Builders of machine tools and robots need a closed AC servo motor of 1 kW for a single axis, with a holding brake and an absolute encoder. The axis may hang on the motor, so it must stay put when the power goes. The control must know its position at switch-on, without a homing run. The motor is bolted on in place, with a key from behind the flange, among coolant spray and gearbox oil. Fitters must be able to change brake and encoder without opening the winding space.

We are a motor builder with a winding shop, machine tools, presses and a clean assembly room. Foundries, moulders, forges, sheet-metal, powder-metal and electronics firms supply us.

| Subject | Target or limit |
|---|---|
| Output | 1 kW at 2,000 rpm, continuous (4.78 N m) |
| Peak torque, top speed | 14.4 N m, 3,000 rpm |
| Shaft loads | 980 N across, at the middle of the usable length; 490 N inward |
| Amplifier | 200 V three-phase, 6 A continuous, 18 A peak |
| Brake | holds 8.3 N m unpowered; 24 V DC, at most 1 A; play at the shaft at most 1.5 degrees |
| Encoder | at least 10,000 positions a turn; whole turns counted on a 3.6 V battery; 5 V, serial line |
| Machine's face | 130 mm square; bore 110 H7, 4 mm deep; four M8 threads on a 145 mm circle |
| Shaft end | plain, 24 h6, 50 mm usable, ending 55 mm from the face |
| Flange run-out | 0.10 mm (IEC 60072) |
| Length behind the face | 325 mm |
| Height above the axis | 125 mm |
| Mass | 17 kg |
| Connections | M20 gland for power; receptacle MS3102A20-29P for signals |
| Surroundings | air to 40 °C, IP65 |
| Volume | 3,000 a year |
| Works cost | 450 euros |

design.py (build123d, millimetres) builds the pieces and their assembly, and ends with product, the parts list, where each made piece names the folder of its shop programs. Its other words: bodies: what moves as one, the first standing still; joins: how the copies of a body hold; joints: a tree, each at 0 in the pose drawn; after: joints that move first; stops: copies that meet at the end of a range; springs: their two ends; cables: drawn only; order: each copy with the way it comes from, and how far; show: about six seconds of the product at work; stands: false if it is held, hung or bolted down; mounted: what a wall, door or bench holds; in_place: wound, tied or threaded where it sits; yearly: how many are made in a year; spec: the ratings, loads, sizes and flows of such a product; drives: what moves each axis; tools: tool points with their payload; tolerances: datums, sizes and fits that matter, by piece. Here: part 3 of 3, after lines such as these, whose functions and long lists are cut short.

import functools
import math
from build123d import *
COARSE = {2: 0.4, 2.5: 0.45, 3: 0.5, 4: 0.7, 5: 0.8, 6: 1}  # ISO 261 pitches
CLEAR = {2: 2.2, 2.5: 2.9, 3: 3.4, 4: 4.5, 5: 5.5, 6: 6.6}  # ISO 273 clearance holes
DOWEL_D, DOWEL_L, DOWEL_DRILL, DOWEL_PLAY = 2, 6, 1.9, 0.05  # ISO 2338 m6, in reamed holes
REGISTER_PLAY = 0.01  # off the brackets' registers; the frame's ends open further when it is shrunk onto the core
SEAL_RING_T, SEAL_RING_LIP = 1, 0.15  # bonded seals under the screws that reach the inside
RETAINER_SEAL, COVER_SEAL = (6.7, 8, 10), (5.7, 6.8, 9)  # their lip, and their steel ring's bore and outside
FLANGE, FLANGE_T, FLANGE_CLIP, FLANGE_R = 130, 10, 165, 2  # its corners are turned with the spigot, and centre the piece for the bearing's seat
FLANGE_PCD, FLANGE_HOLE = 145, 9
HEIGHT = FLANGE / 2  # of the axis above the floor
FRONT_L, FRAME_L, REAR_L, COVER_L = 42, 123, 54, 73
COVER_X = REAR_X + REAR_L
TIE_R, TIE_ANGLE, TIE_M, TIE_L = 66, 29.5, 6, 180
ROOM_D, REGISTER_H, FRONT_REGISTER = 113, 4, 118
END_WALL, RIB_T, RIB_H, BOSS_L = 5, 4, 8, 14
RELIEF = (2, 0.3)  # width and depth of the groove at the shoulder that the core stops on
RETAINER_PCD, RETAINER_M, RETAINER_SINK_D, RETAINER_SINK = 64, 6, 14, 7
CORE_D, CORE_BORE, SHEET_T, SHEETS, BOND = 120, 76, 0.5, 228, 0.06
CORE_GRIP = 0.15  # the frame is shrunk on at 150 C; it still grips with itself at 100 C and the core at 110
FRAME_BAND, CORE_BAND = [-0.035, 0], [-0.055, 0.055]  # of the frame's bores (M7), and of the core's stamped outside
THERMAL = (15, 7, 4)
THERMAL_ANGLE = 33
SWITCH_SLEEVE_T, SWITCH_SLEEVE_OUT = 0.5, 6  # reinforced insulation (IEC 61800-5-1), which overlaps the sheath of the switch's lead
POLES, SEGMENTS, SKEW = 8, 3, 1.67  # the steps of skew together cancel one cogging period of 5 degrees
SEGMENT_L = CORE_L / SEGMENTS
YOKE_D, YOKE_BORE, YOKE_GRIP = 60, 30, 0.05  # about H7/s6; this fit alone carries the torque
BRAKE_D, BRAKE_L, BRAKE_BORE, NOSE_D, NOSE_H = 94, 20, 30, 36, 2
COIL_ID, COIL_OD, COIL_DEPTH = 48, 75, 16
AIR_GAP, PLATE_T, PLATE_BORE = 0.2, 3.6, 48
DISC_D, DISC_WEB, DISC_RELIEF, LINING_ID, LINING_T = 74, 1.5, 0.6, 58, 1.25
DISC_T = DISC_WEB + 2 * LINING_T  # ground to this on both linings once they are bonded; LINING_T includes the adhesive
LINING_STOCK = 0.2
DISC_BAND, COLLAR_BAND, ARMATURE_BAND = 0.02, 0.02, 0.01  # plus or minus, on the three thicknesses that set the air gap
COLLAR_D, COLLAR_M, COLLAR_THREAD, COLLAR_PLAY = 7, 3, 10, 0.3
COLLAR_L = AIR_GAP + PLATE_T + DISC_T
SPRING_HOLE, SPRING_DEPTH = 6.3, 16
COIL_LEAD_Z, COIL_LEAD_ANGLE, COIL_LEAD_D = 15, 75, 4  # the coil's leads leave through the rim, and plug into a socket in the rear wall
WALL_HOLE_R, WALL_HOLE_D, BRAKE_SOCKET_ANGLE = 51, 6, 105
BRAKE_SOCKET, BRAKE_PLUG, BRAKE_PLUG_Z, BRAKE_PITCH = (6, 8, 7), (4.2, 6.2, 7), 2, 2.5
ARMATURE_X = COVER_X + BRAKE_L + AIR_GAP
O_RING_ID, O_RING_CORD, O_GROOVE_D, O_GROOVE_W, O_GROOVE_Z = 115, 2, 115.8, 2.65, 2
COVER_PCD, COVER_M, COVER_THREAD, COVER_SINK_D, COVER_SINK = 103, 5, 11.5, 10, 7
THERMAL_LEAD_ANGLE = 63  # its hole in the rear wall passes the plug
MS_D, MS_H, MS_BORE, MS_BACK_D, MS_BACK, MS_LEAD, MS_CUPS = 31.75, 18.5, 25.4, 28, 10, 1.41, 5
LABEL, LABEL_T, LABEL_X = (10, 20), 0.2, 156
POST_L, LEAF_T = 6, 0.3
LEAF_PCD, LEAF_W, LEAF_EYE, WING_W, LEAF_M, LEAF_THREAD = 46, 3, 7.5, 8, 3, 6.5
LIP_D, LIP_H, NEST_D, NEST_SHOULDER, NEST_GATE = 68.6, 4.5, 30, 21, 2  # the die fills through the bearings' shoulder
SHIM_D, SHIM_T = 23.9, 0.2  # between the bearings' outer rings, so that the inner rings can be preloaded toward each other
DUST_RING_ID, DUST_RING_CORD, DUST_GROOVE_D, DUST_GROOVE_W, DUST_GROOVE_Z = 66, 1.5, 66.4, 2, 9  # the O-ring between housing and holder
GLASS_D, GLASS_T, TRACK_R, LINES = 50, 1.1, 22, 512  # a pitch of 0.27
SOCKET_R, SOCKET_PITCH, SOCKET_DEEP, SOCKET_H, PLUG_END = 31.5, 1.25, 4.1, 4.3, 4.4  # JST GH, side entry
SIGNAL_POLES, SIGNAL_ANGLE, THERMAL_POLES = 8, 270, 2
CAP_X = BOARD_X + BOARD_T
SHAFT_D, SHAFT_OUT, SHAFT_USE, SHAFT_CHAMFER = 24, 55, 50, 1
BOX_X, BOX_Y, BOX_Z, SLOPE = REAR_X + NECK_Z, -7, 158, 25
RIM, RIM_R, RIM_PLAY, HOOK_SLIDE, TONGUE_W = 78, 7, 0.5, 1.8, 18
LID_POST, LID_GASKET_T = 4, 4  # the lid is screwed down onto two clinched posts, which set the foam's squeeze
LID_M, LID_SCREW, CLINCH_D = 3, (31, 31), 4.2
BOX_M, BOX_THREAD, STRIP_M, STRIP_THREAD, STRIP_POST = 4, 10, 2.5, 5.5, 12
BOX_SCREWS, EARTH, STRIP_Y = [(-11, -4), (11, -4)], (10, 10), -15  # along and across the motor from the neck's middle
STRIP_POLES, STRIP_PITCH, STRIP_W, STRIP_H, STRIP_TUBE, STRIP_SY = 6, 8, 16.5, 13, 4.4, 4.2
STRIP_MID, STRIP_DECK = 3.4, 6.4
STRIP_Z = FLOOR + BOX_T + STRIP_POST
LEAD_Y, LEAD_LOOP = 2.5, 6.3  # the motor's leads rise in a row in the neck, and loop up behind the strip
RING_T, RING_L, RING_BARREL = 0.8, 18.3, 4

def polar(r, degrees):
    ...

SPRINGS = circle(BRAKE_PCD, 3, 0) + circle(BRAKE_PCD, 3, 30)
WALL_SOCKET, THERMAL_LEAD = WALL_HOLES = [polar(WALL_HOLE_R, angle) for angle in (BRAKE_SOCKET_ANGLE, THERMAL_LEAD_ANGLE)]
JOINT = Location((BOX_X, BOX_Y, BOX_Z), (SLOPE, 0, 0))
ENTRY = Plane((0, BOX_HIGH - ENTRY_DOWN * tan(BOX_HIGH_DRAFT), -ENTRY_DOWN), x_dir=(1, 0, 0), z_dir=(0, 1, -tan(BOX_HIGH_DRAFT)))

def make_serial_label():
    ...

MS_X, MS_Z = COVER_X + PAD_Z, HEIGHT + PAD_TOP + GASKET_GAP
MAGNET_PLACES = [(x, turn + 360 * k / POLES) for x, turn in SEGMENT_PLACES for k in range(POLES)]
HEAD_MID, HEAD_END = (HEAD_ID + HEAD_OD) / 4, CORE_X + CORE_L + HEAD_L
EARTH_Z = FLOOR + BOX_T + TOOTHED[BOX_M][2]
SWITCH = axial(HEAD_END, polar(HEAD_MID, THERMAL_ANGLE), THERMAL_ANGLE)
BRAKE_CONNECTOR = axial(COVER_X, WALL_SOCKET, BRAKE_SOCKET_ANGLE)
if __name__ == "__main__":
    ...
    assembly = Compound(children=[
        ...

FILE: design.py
        Location((LABEL_X, -FLANGE / 2, HEIGHT), (90, 0, 0)) * make_serial_label(),  # Serial label-1
    ])


# ================================================================ product
def copies(name, count):
    return [f"{name}-{k + 1}" for k in range(count)]


def made(name, material, finish, **more):
    return name, {"folder": name.lower().replace(" ", "_"), "material": material, "finish": finish, **more}


def bought(name, what, material=None, finish=None, grams=None, **more):
    return name, {"bought": what, **{k: v for k, v in (("material", material), ("finish", finish), ("grams", grams)) if v}, **more}


def bonded_seal(name, m, sizes, grams):
    what = f"bonded seal M{m}, {sizes[0]} x {sizes[2]} x {SEAL_RING_T}, nitrile"
    return bought(f"{name} ring", what, "zinc steel", "blackened steel", grams), bought(f"{name} lip", what, "rubber", "black rubber", 0.02)


def thread(m, start, end, male=False):
    return {"male": male, "d": m, "pitch": COARSE[m], "from": list(start), "to": list(end)}


def post_threads(m, length):
    return [thread(m, (0, 0, -1.5 * COARSE[m]), (0, 0, -6), True), thread(m, (0, 0, length), (0, 0, length - min(2 * m, length - 1.5)))]


def thickness(r, t, band):
    """A ring's top face, held to its underside."""
    return {"datums": [[r, 0, 0]], "features": [{"at": [r, 0, t], "place": band}]}


def diameters(band, *places):
    """Round faces about the axis, each given by its diameter and a height on it."""
    return {"features": [{"at": [d / 2, 0, z], "size": band} for d, z in places]}


def put(names, way, travel):
    return {"put": [names] if isinstance(names, str) else names, "from": list(way), "travel": travel}


def group(name, first, *steps):
    return {"group": name, "steps": [{"put": [first]}, *steps]}


def at(x, point):
    return x, point[0], HEIGHT + point[1]


def lead(d, finish, *corners):
    """A cable from corner to corner, with bends of more than three diameters."""
    path = Wire(FilletPolyline(*corners, radius=3.05 * d).edges())
    ends = [0, *[sum(e.length for e in path.order_edges()[:k + 1]) / path.length for k in range(len(path.edges()))]]
    return {"d": d, "finish": finish, "through": [["stator", list(path @ min(t, 1)), list(path % min(t, 1))] for t in ends]}


def to_pole(pole, x, z):
    """Under the terminal strip, round behind it, and into that pole; the mouths that face the entry stay free for the machine's cable."""
    mouth, end, behind = STRIP_Z + STRIP_MID, BOX_X + (pole - (STRIP_POLES + 1) / 2) * STRIP_PITCH, STRIP_Y - STRIP_W / 2 - LEAD_LOOP
    return [(BOX_X + x, behind, z), (end, behind, mouth), (end, STRIP_Y - STRIP_SY, mouth)]


def up_the_neck(pole, x, start):
    low = STRIP_Z + STRIP_MID - 2 * LEAD_LOOP
    return [(BOX_X + x, LEAD_Y, start), (BOX_X + x, LEAD_Y, low), *to_pole(pole, x, low)]


def phase_lead(finish, pole, x, rise):
    z = HEIGHT + HEAD_MID + rise
    return lead(2, finish, (HEAD_END - 1, LEAD_Y, z), *up_the_neck(pole, x, z))


def on_connector(side, z):
    return (BRAKE_CONNECTOR * Location((0, side * BRAKE_PITCH / 2, z))).position


def brake_lead(side, pole, x):
    """From the socket in the rear wall; it is laid while the bracket lies open on the bench."""
    start = on_connector(side, -END_WALL)
    return lead(1.5, "blue plastic", start, (BOX_X + x, start.Y, start.Z), *up_the_neck(pole, x, start.Z))


def coil_lead(side):
    """Out through the brake's rim and along it to the plug."""
    z = COIL_LEAD_Z + side * 0.8
    return lead(1.5, "blue plastic", *[at(COVER_X + z, polar(r, COIL_LEAD_ANGLE)) for r in (COIL_OD / 2, WALL_HOLE_R + 3)],
                on_connector(side, z), on_connector(side, BRAKE_PLUG_Z + BRAKE_PLUG[2]))


def thermal_lead():
    """Two PTFE cores in a glass-silicone sheath."""
    start, x = (SWITCH * Location((0, THERMAL[0] / 2, SWITCH_SLEEVE_T + THERMAL[2] / 2))).position, CAP_X + SOCKET_H / 2
    return lead(2.5, "white plastic", start, at(start.X, THERMAL_LEAD), at(x, THERMAL_LEAD), at(x, polar(SOCKET_R + PLUG_END, THERMAL_LEAD_ANGLE)))


def signal_lead():
    """It loops half round the encoder, so that the cover can be lifted to pull the plug."""
    x, low, far, near = CAP_X + SOCKET_H / 2, 47, 42.5, 17
    return lead(3.5, "black plastic", at(x, (0, -SOCKET_R - PLUG_END)), at(x, (0, -low)), at(x - 2, (-near, -low)), at(x - 7, (-far, -near)),
                at(MS_X, (-far, near)), at(MS_X, (-near, far)), at(MS_X, (0, far)), (MS_X, 0, MS_Z - MS_BACK - MS_CUPS))


def earth_lead():
    z, x = EARTH_Z + RING_BARREL / 2, (1 - STRIP_POLES) / 2 * STRIP_PITCH
    return lead(2, "green plastic", (BOX_X + EARTH[0] - 9, EARTH[1], z), (BOX_X + x, EARTH[1], z), *to_pole(1, x, z))


FORE, AFT, ABOVE, NEAR = (-1, 0, 0), (1, 0, 0), (0, 0, 1), (0, -1, 0)
OFF_JOINT, UP_SLOPE = (0, *polar(1, 90 + SLOPE)), (0, *polar(1, SLOPE))
LAMINATIONS, CORES, MAGNETS = copies("Lamination", SHEETS), copies("Rotor core", SEGMENTS), copies("Magnet", POLES * SEGMENTS)
LININGS, DOWELS = copies("Brake lining", 2), copies("Detector dowel", 2)
PAINT, PHOSPHATE = "#5c5c58 paint", "dark grey phosphated steel"
STRIP = "terminal strip, 6 poles, 2.5 mm2, 450 V, 24 A"
STRIP_CLAMPS = [((k - (STRIP_POLES - 1) / 2) * STRIP_PITCH, side * STRIP_SY) for k in range(STRIP_POLES) for side in (-1, 1)]
RECEPTACLE = "box receptacle MS3102A20-29P, 17 pins, 13 A"
EARTH_RING = "crimp ring terminal M4, blue, 1.5-2.5 mm2"
RATED_TORQUE, PEAK_TORQUE, TOP_RPM = 4.78, 14.4, 3000

product = {
    "name": "AC servo motor, 1 kW, with brake and encoder",
    "yearly": 3000,
    "pieces": dict([
        made("Front bracket", "aluminium A356", PAINT),
        made("Frame", "aluminium 6063-T6", PAINT),
        made("Rear bracket", "aluminium A356", PAINT),
        made("Rear cover", "aluminium A356", PAINT),
        made("Bearing retainer", "structural steel S355", "zinc steel"),  # its screws take 2.5 N m
        made("Lamination", "electrical steel M400-50A", "steel"),
        made("Core key", "mild steel S235", "steel"),
        made("Shaft", "steel C45", "bright steel"),
        made("Rotor core", "sintered steel", "steel"),
        made("Brake body", "mild steel S235", "zinc steel"),
        made("Brake spring", "spring steel", "bright steel"),
        made("Armature", "mild steel S235", PHOSPHATE),
        made("Brake collar", "free-cutting steel 11SMnPb30", "zinc steel"),
        made("Friction disc", "structural steel S355", PHOSPHATE),
        made("Brake plate", "mild steel S235", PHOSPHATE),
        made("Brake hub", "sintered steel", "steel"),
        made("Encoder spring", "stainless spring steel 301", "stainless steel", flexible=True),

        made("Encoder housing", "aluminium A380", "aluminium"),
        made("Encoder shaft", "stainless steel 303", "stainless steel"),
        made("Emitter holder", "PBT-GF30", "black plastic"),
        made("Encoder cap", "PBT-GF30", "black plastic"),
        made("Cap gasket", "foam", "black rubber"),  # closed-cell silicone, self-adhesive on one side
        made("Detector board", "FR4", "green plastic"),
        made("Encoder board", "FR4", "green plastic"),
        made("Receptacle gasket", "rubber NBR", "black rubber"),
        made("Box gasket", "foam", "black rubber"),  # both of closed-cell chloroprene
        made("Lid gasket", "foam", "black rubber"),
        made("Terminal box", "steel DC01", PAINT),
        made("Box lid", "steel DC01", PAINT),
        made("Rating plate", "aluminium 1050-H14", "#b5481f paint"),
        made("Serial label", "PET", "white plastic"),
        # wire, paper, tape and resin are bought; the maker winds the stator, the band and the brake's coil itself
        bought("Winding", "enamelled copper wire 0.71, class F, wound and varnished: 3 phases, 200 V, 6 A", "copper wire in resin", "copper", 1800),
        bought("Slot liners", "aramid insulating paper 0.25, class F, folded as slot liners and wedges", "paper", "#e6d9b0 plastic", 36),
        bought("Thermal switch", "bimetal winding protector, opens at 140 C, 2 A", "PBT", "white plastic", 2),
        bought("Switch sleeve", "insulating pocket for a winding protector, three layers of polyimide and aramid, class H, tested at 4 kV", "aramid paper", "#c98a2b plastic", 0.3),
        bought("Magnet", "ferrite Y40 arc magnet R30 x R37 x 38, 40 degrees, radially oriented, Br 0.44 to 0.46 T, HcJ 340 kA/m", "ferrite", "dark grey", 30),
        bought("Magnet band", "glass-fibre banding tape with resin, 0.4 thick", "glass cloth", "#c9c08a plastic", 19, flexible=True),
        bought("Balance weight", "epoxy balancing putty", "epoxy resin", "blue plastic", 0.1),
        bought("Brake coil", "enamelled copper wire 0.4, potted as an electromagnet coil: 24 V DC, 29 ohm, 20 W", "copper wire in resin", "copper", 230),  # 1050 turns
        bought("Coil sleeve", "silicone-coated glass sleeving, 3.4 bore, 0.3 wall, class F", "glass cloth", "white plastic", 0.06, flexible=True),
        bought("Brake lining", f"friction lining ring 74 x 58 x 1.25, resin-bonded, asbestos-free, friction 0.35; supplied {LINING_STOCK} thicker, and ground after bonding "
               f"until the disc measures {DISC_T:g} +-{DISC_BAND}", "phenolic friction compound", "brown plastic", 3.9),
        bought("Brake socket", "keyed bulkhead socket, 2 poles, 2.5 pitch, 3 A, with leads", "PA6", "white plastic", 0.6),
        bought("Brake plug", "keyed cable plug, 2 poles, 2.5 pitch, 3 A", "PA6", "white plastic", 0.3),
        bought("Code disc", f"chrome-on-glass absolute encoder disc 50 x 12 x 1.1, nonius tracks of {LINES}, {LINES - 1} and {LINES - 16} lines, bore ground true to them within 0.01",
               "glass", "clear", 5),  # its chrome side faces the sensor
        bought("Turn magnet", "ring magnet 18 x 12 x 3, magnetised across, neodymium N35SH, 150 C", "neodymium", "nickel", 3.2),
        bought("Emitter", "infrared LED, TO-46 can with collimating glass lens, 850 nm, 20 mA, 125 C", "steel", "nickel", 0.3),
        bought("Stacking header", "board stacking pin header, 8 pins, 1.27 pitch, 1 A", "brass", "brass", 0.2),
        bought("Header socket", "pin header, female 1x8, 1.27 pitch, 4.4 high, 1 A", "PA6-GF30", "black plastic", 0.2),
        bought("Cap plug", "silicone grommet, blind, for a 10 mm hole, 1.5 mm panel", "silicone", "black rubber", 0.7, flexible=True),
        bought("Encoder O-ring", f"ORING {DUST_RING_ID}x{DUST_RING_CORD}"),
        *[bought(f"{name} dowel", f"ISO2338 {DOWEL_D}x{DOWEL_L}") for name in ("Drive", "Detector")],
        bought("Signal socket", "keyed board socket JST GH, 8 poles, 1 A", "PA6", "white plastic", 0.3),
        bought("Signal plug", "keyed cable plug JST GH, 8 poles, 1 A", "PA6", "white plastic", 0.2),
        bought("Thermal socket", "keyed board socket JST GH, 2 poles, 1 A", "PA6", "white plastic", 0.1),
        bought("Thermal plug", "keyed cable plug JST GH, 2 poles, 1 A", "PA6", "white plastic", 0.1),
        bought("Receptacle shell", RECEPTACLE, "aluminium", "#55523f paint", 24),
        bought("Receptacle insert", RECEPTACLE, "phenolic", "black plastic", 9),
        bought("Receptacle pins", RECEPTACLE, "brass", "silver", 11),
        bought("Strip housing", STRIP, "pa6", "white plastic", 5.3),
        bought("Strip tubes", STRIP, "brass", "brass", 5.8, threads=[thread(STRIP_M, (*p, 4.8), (*p, 5.4)) for p in STRIP_CLAMPS]),
        bought("Strip clamps", STRIP, "zinc steel", "zinc steel", 2.3, threads=[thread(STRIP_M, (*p, 4.8), (*p, 9.75), True) for p in STRIP_CLAMPS]),
        bought("Earth terminal", EARTH_RING, "copper, tinned", "tin", 0.74),
        bought("Earth sleeve", EARTH_RING, "pvc", "blue plastic", 0.09),
        bought("Grommet", "rubber grommet, blind, for a 20 mm hole, 20 x 15, 1.5 mm panel", "rubber", "black rubber", 2.1, flexible=True),
        bought("Lead sleeve", "silicone-coated glass sleeving, 13 bore, 0.5 wall, class F", "glass cloth", "white plastic", 0.6, flexible=True),
        bought("Shaft seal", "rotary shaft seal 25 x 40 x 7, type A, nbr", "rubber", "black rubber", 11.8),  # its lip faces the gearbox's oil
        *bonded_seal("Retainer seal", RETAINER_M, RETAINER_SEAL, 0.22), *bonded_seal("Cover seal", COVER_M, COVER_SEAL, 0.21),
        bought("Cover O-ring", f"ORING {O_RING_ID}x{O_RING_CORD}"),
        *[bought(f"{name} bearing {ring}", f"BEARING {size}") for name, size in (("Front", 6205), ("Rear", 6204), ("Encoder", 6802)) for ring in ("inner", "outer")],
        bought("Bearing shim", f"shim ring {NEST_SHOULDER} x {SHIM_D} x {SHIM_T}", "stainless steel", "stainless steel", 0.16),
        bought("Wave washer", "wave spring washer for bearing 6204, 46.6 x 39.2 x 0.6, 90 N", "spring steel", "bright steel", 2.3, flexible=True),
        bought("Bearing circlip", "shaft circlip DIN 471 25 x 1.2, groove 23.9 x 1.3", "spring steel", "blackened spring steel", 1.8, flexible=True),
        bought("Hub circlip", "shaft circlip DIN 471 18 x 1.2, groove 17 x 1.3", "spring steel", "blackened spring steel", 1.1, flexible=True),
        bought("Hub key", "parallel key DIN6885 A 6 x 6 x 14, steel C45", "steel C45", "bright steel", 3.6),
        bought("Spring pin", "slotted spring pin ISO 8752 4 x 16, heavy duty, 11.24 kN", "spring steel", "oiled spring steel", 0.9),
        bought("Encoder post", "male-female hexagon standoff M3 x 6 + 6, 5.5 across flats, brass", "brass", "brass", 1.4, threads=post_threads(LEAF_M, POST_L)),
        bought("Strip post", "male-female hexagon standoff M2.5 x 12 + 6, 5 across flats, brass", "brass", "brass", 2.2, threads=post_threads(STRIP_M, STRIP_POST)),
        bought("Tie bolt", "socket head through bolt for motors, M6 x 180, class 10.9", "steel", "blackened steel", 43,
               threads=[thread(TIE_M, (0, 0, 24 - TIE_L), (0, 0, -TIE_L), True)]),
        bought("Retainer screw", "ISO4762 M6x25"),
        bought("Cover screw", "ISO4762 M5x75"),
        bought("Brake screw", "ISO4762 M4x30"),
        bought("Encoder bolt", "ISO4762 M4x16"),
        bought("Plate screw", "ISO10642 M3x20"),
        bought("Wing screw", "ISO7045 M3x4"),
        bought("Leaf screw", "ISO7045 M3x6"),
        bought("Board screw", "ISO7045 M2.5x20"),
        bought("Detector screw", "ISO7045 M2x5"),
        bought("Receptacle screw", "ISO7045 M3x10", finish="blackened steel"),
        bought("Box screw", "ISO7045 M4x10"),
        bought("Earth screw", "ISO7045 M4x10"),
        *[bought(f"{name} washer", f"toothed lock washer M{m}, DIN 6797 A", "zinc steel", "zinc steel", grams)
          for name, m, grams in (("Earth", BOX_M, 0.12), ("Box", BOX_M, 0.12), ("Lid", LID_M, 0.05))],
        bought("Lock washer", "spring lock washer M4, DIN 127 B, 4.1 x 7.6 x 0.9", "zinc steel", "zinc steel", 0.19),
        bought("Strip screw", "ISO7045 M2.5x10"),
        bought("Lid screw", "ISO7045 M3x6"),
        bought("Lid post", f"STANDOFF M{LID_M}x{LID_POST}"),
    ]),
    # The friction disc turns with the hub, but slides along it by the air gap
    "bodies": {
        "stator": ["Front bracket-1"],
        "rotor": ["Shaft-1", *CORES, *MAGNETS, "Magnet band-1", *copies("Balance weight", 2), "Front bearing inner-1", "Rear bearing inner-1",
                  "Bearing circlip-1", "Hub key-1", "Brake hub-1", "Hub circlip-1", "Friction disc-1", *LININGS, "Drive dowel-1", "Encoder shaft-1",
                  *copies("Encoder bearing inner", 2), "Code disc-1", "Turn magnet-1", "Encoder bolt-1"],
        "armature": ["Armature-1"],
    },
    # Liquid sealant closes both joints of the frame and the thermal lead's hole, and all screws but the earth's and the strip's clamps get thread lock; neither is listed
    "joins": [
        *[[a, b, "glue"] for a, b in zip(LAMINATIONS, LAMINATIONS[1:])],  # bonding varnish
        *[[sheet, "Frame-1", "press"] for sheet in LAMINATIONS[round(RELIEF[0] / SHEET_T):]], ["Core key-1", "Frame-1", "glue"],
        ["Slot liners-1", LAMINATIONS[0], "glue"], ["Winding-1", "Slot liners-1", "glue"],  # resin binds each of them to all that it touches
        ["Switch sleeve-1", "Winding-1", "glue"], ["Thermal switch-1", "Switch sleeve-1", "glue"],
        *[[pin, "Frame-1", "press"] for pin in copies("Spring pin", 2)],
        *[[core, "Shaft-1", "press"] for core in CORES],
        *[[magnet, CORES[k // POLES], "glue"] for k, magnet in enumerate(MAGNETS)],
        *[["Magnet band-1", magnet, "glue"] for magnet in MAGNETS],
        ["Balance weight-1", CORES[0], "glue"], ["Balance weight-2", CORES[-1], "glue"],
        ["Front bearing inner-1", "Shaft-1", "press"], ["Rear bearing inner-1", "Shaft-1", "press"], ["Shaft seal-1", "Front bracket-1", "press"],
        ["Bearing circlip-1", "Shaft-1", "snap"], ["Hub circlip-1", "Shaft-1", "snap"], ["Brake coil-1", "Brake body-1", "glue"],
        *[[ring, "Encoder shaft-1", "glue"] for ring in copies("Encoder bearing inner", 2)],
        *[[ring, "Encoder housing-1", "glue"] for ring in copies("Encoder bearing outer", 2)],
        *[[lining, "Friction disc-1", "glue"] for lining in LININGS], ["Coil sleeve-1", "Brake body-1", "glue"], ["Brake socket-1", "Rear bracket-1", "glue"],
        ["Drive dowel-1", "Shaft-1", "press"], *[[dowel, "Encoder housing-1", "press"] for dowel in DOWELS],
        ["Code disc-1", "Encoder shaft-1", "glue"], ["Turn magnet-1", "Encoder shaft-1", "glue"],
        *[[part, "Encoder board-1", "solder"] for part in ("Emitter-1", "Header socket-1", "Signal socket-1", "Thermal socket-1")],
        ["Stacking header-1", "Detector board-1", "solder"], ["Stacking header-1", "Header socket-1", "press"],
        ["Emitter holder-1", "Encoder board-1", "glue"], ["Cap gasket-1", "Encoder cap-1", "glue"], ["Cap plug-1", "Encoder cap-1", "snap"],
        *[[f"{name} plug-1", f"{name} socket-1", "press"] for name in ("Signal", "Thermal", "Brake")],  # each plug also latches
        *[[post, "Terminal box-1", "press"] for post in copies("Lid post", 2)],  # clinched
        ["Grommet-1", "Terminal box-1", "snap"], ["Lead sleeve-1", "Rear bracket-1", "glue"],
        ["Rating plate-1", "Rear cover-1", "glue"], ["Serial label-1", "Frame-1", "glue"],
    ],
    "joints": [
        {"name": "brake", "type": "slide", "on": "stator", "moves": "armature", "at": [ARMATURE_X, 0, HEIGHT], "axis": FORE, "range": [0, AIR_GAP]},
        {"name": "shaft", "type": "hinge", "on": "stator", "moves": "rotor", "at": [0, 0, HEIGHT], "axis": AFT, "after": {"brake": AIR_GAP}},
    ],
    "stops": [{"joint": "brake", "at": 0, "between": ["Armature-1", LININGS[0]]},
              {"joint": "brake", "at": AIR_GAP, "between": ["Armature-1", "Brake body-1"]}],
    "springs": [{"copy": f"Brake spring-{k + 1}", "from": ["stator", at(COVER_X + BRAKE_L - SPRING_DEPTH, p)], "to": ["armature", at(ARMATURE_X, p)]}
                for k, p in enumerate(SPRINGS)],
    "drives": [{"joint": "shaft", "by": ["Winding-1", "Magnet-1"], "rated": RATED_TORQUE, "peak": PEAK_TORQUE, "speed": TOP_RPM * 6, "brake": True}],
    "tools": [{"on": "Shaft-1", "at": [SHAFT_USE / 2 - SHAFT_OUT, 0, HEIGHT], "payload_kg": 100}],  # no payload, but 980 N allowed across the shaft's end
    # Supply rails, all from the amplifier's cabinet, which also holds breaker, fuses, the brake's surge absorber and the stop circuit:
    # that cuts the phases and the brake's rail, and the springs close the brake. The leads inside have ETFE insulation.
    #   200 V three-phase, 6 A rated and 18 A peak: strip poles 2, 3, 4 (24 A) -> leads U, V, W of 1.25 mm2 -> winding in star
    #   24 V DC, 0.8 A: strip poles 5 and 6 -> two leads of 0.5 mm2 -> socket in the rear wall (3 A) -> plug -> brake coil
    #   earth: strip pole 1 -> lead of 1.5 mm2 -> ring terminal on a screw of its own in the rear bracket -> toothed washers -> box -> clinched posts
    #     -> unpainted screws on toothed washers -> lid
    #   5 V DC, 60 mA: receptacle -> eight-core lead -> encoder board -> emitter, and by the stacking header the detector board
    #   3.6 V battery, some 10 uA: the same lead -> the board's controller, asleep, and its two turn sensors; the optics are off
    #   RS-485 pair and thermal switch pair: encoder board -> the same lead -> receptacle; the switch and its lead have reinforced insulation
    #     from the winding, so that they belong to the 5 V side
    "cables": [
        phase_lead("red plastic", 2, -4, 2.3), phase_lead("white plastic", 3, -1.8, 0), phase_lead("black plastic", 4, 0.4, -2.3),
        brake_lead(1, 5, 2.4), brake_lead(-1, 6, 4.2), coil_lead(1), coil_lead(-1), earth_lead(), thermal_lead(), signal_lead(),
    ],
    "order": [
        group("protector", "Switch sleeve-1", put("Thermal switch-1", (0, *polar(1, THERMAL_ANGLE + 90)), 25)),
        group("stator core", LAMINATIONS[0], *[put(sheet, AFT, 2) for sheet in LAMINATIONS[1:]], put("Slot liners-1", AFT, 120),
              {"put": ["Winding-1"], "in_place": "wound"}, put("@protector", AFT, 10)),
        group("wound frame", "Frame-1", put("@stator core", AFT, 145), put("Core key-1", AFT, 125),  # the hot frame has 0.2 of play, and the key goes in before it grips
              put("Spring pin-1", FORE, 12), put("Spring pin-2", AFT, 12)),
        group("rotor", "Shaft-1", *[put(core, AFT, 225) for core in CORES],
              *[put(magnet, (0, *polar(1, turn)), 12) for magnet, (x, turn) in zip(MAGNETS, MAGNET_PLACES)],
              {"put": ["Magnet band-1"], "in_place": "wound"}, put("Balance weight-1", FORE, 10), put("Balance weight-2", AFT, 10),
              put("Bearing retainer-1", FORE, 90), put(["Front bearing inner-1", "Front bearing outer-1"], FORE, 85), put("Bearing circlip-1", FORE, 70),
              put(["Rear bearing inner-1", "Rear bearing outer-1"], AFT, 75), put("Hub key-1", ABOVE, 10), put("Drive dowel-1", AFT, 20)),
        group("rear end", "Rear bracket-1", put("Wave washer-1", FORE, 60), put("Cover O-ring-1", AFT, 10), put("Lead sleeve-1", ABOVE, 25), put("Brake socket-1", AFT, 15)),
        group("brake magnet", "Brake body-1", put("Coil sleeve-1", (0, *polar(1, COIL_LEAD_ANGLE)), 12), put("Brake coil-1", AFT, 20)),
        group("lined disc", "Friction disc-1", put(LININGS[0], FORE, 5), put(LININGS[1], AFT, 5)),  # cured under pressure, then ground on both sides
        group("detector", "Detector board-1", put("Stacking header-1", AFT, 10)),
        group("main board", "Encoder board-1", put(["Emitter-1", "Header socket-1"], FORE, 10), put(["Signal socket-1", "Thermal socket-1"], AFT, 10),
              put("Emitter holder-1", FORE, 10)),
        group("cap", "Encoder cap-1", put("Cap gasket-1", FORE, 5)),
        # The bearings' outer rings are bonded first. While the shaft's adhesive cures, a weight of 30 N on the front inner ring preloads the pair
        group("encoder", "Encoder housing-1", put(DOWELS, AFT, 10), put(["Encoder bearing inner-1", "Encoder bearing outer-1"], AFT, 15),
              put("Bearing shim-1", AFT, 15), put(["Encoder bearing inner-2", "Encoder bearing outer-2"], AFT, 15),
              put("Encoder spring-1", FORE, 10), put(copies("Leaf screw", 2), FORE, 10), put("Encoder O-ring-1", AFT, 10), put("@detector", AFT, 10),
              put(copies("Detector screw", 2), AFT, 10), put("Encoder shaft-1", AFT, 20), put("Code disc-1", AFT, 10), put("Turn magnet-1", AFT, 10),
              put("@main board", AFT, 15), put("@cap", AFT, 10), put(copies("Board screw", 3), AFT, 25)),  # built in clean air, then calibrated and zeroed on its slot
        group("cover", "Rear cover-1", put("Receptacle gasket-1", ABOVE, 10),
              put(["Receptacle shell-1", "Receptacle insert-1", "Receptacle pins-1"], ABOVE, 20), put(copies("Receptacle screw", 4), ABOVE, 25)),
        group("box", "Terminal box-1", put(copies("Lid post", 2), [-v for v in OFF_JOINT], 5), put("Grommet-1", (JOINT * ENTRY).z_dir, 8)),
        {"put": ["Front bracket-1"]},
        put("@rotor", AFT, 105), *[put([f"Retainer seal ring-{k}", f"Retainer seal lip-{k}"], FORE, 12) for k in (1, 2, 3)],
        put(copies("Retainer screw", 3), FORE, 35), put("Shaft seal-1", FORE, 65),
        put("@wound frame", AFT, 245), put("@rear end", AFT, 115), put(copies("Tie bolt", 4), AFT, 190),
        # With the motor standing on its flange, the brake is built up on the shaft: the hub centres the loose disc, and only then the plate's screws draw the springs down
        put("@brake magnet", AFT, 55), put(copies("Brake screw", 3), AFT, 45), put("Brake plug-1", AFT, 10),
        put(copies("Brake spring", 6), AFT, 20), put(copies("Brake collar", 3), AFT, 10), put("Armature-1", AFT, 35), put("@lined disc", AFT, 30),
        put("Brake hub-1", AFT, 35), put("Brake plate-1", AFT, 25), put(copies("Plate screw", 3), AFT, 25), put("Hub circlip-1", AFT, 20),
        # The dowel sets the encoder's angle, and holds its shaft while the bolt is tightened against the closed brake. Phasing: with the brake released,
        # direct current from U to V and W draws the rotor onto a pole, and the angle that is left over is stored in the encoder
        put(copies("Encoder post", 2), AFT, 10), put("@encoder", AFT, 20), put("Encoder bolt-1", AFT, 30), put("Cap plug-1", AFT, 10), put(copies("Wing screw", 2), AFT, 30),
        put("Thermal plug-1", (0, *polar(1, THERMAL_LEAD_ANGLE)), 8), put("Signal plug-1", (0, *polar(1, SIGNAL_ANGLE)), 8),
        put("@cover", AFT, 75), *[put([f"Cover seal ring-{k}", f"Cover seal lip-{k}"], AFT, 12) for k in (1, 2, 3, 4)], put(copies("Cover screw", 4), AFT, 85),
        put("Box gasket-1", ABOVE, 10), put("@box", ABOVE, 20), put(copies("Box washer", 2), ABOVE, 45), put(copies("Box screw", 2), ABOVE, 45),
        put("Earth washer-1", ABOVE, 45), put(["Earth terminal-1", "Earth sleeve-1"], ABOVE, 45), put("Lock washer-1", ABOVE, 45), put("Earth screw-1", ABOVE, 45),
        put(copies("Strip post", 2), ABOVE, 30), put(["Strip housing-1", "Strip tubes-1", "Strip clamps-1"], ABOVE, 25), put(copies("Strip screw", 2), ABOVE, 25),
        put("Lid gasket-1", OFF_JOINT, 20),
        {"put": ["Box lid-1"], "path": [[-(HOOK_SLIDE - 0.3) * v for v in UP_SLOPE], [30 * v for v in OFF_JOINT]]},
        put(copies("Lid washer", 2), OFF_JOINT, 15), put(copies("Lid screw", 2), OFF_JOINT, 15), put(["Rating plate-1", "Serial label-1"], NEAR, 10),
    ],
    "show": [
        {"move": {"brake": AIR_GAP}, "seconds": 0.4},
        {"move": {"shaft": 90}, "seconds": 0.8},
        {"move": {"shaft": -90}, "seconds": 1},
        {"move": {"shaft": 1080}, "seconds": 2.4},
        {"move": {"shaft": 720}, "seconds": 1},
        {"move": {"brake": 0}, "seconds": 0.4},
    ],
    "tolerances": {
        "Brake collar": thickness((COLLAR_D + CLEAR[COLLAR_M]) / 4, COLLAR_L, COLLAR_BAND), "Armature": thickness(LINING_ID / 2, PLATE_T, ARMATURE_BAND),
        "Frame": diameters(FRAME_BAND, (CORE_D, FRAME_L / 2), (FRONT_REGISTER, REGISTER_H / 2)), "Lamination": diameters(CORE_BAND, (CORE_D + CORE_GRIP, SHEET_T / 2)),
        "Front bracket": diameters("h7", (FRONT_REGISTER - REGISTER_PLAY, FRONT_L + REGISTER_H / 2)), "Rear bracket": diameters("h7", (CORE_D - REGISTER_PLAY, -REGISTER_H / 2)),
        "Rotor core": diameters("H7", (YOKE_BORE, SEGMENT_L / 2)),
    },
    "mounted": ["Front bracket-1"], "stands": False,
    "spec": {
        "grams": 14000,
        "size": [COVER_X + COVER_L + SHAFT_OUT, FLANGE, None],
        "volts": 200, "watts": 1000,
        "mates": [["Front bracket-1", f"PCD {FLANGE_PCD}"]],
        "loads": [{"on": "Shaft-1", "newtons": 980, "way": [0, 0, -1], "at": [SHAFT_USE / 2 - SHAFT_OUT, 0, HEIGHT]},
                  {"on": "Shaft-1", "newtons": 490, "way": AFT, "at": [-SHAFT_OUT, 0, HEIGHT]},
                  {"joint": "shaft", "newton_metres": PEAK_TORQUE}],
    },
}
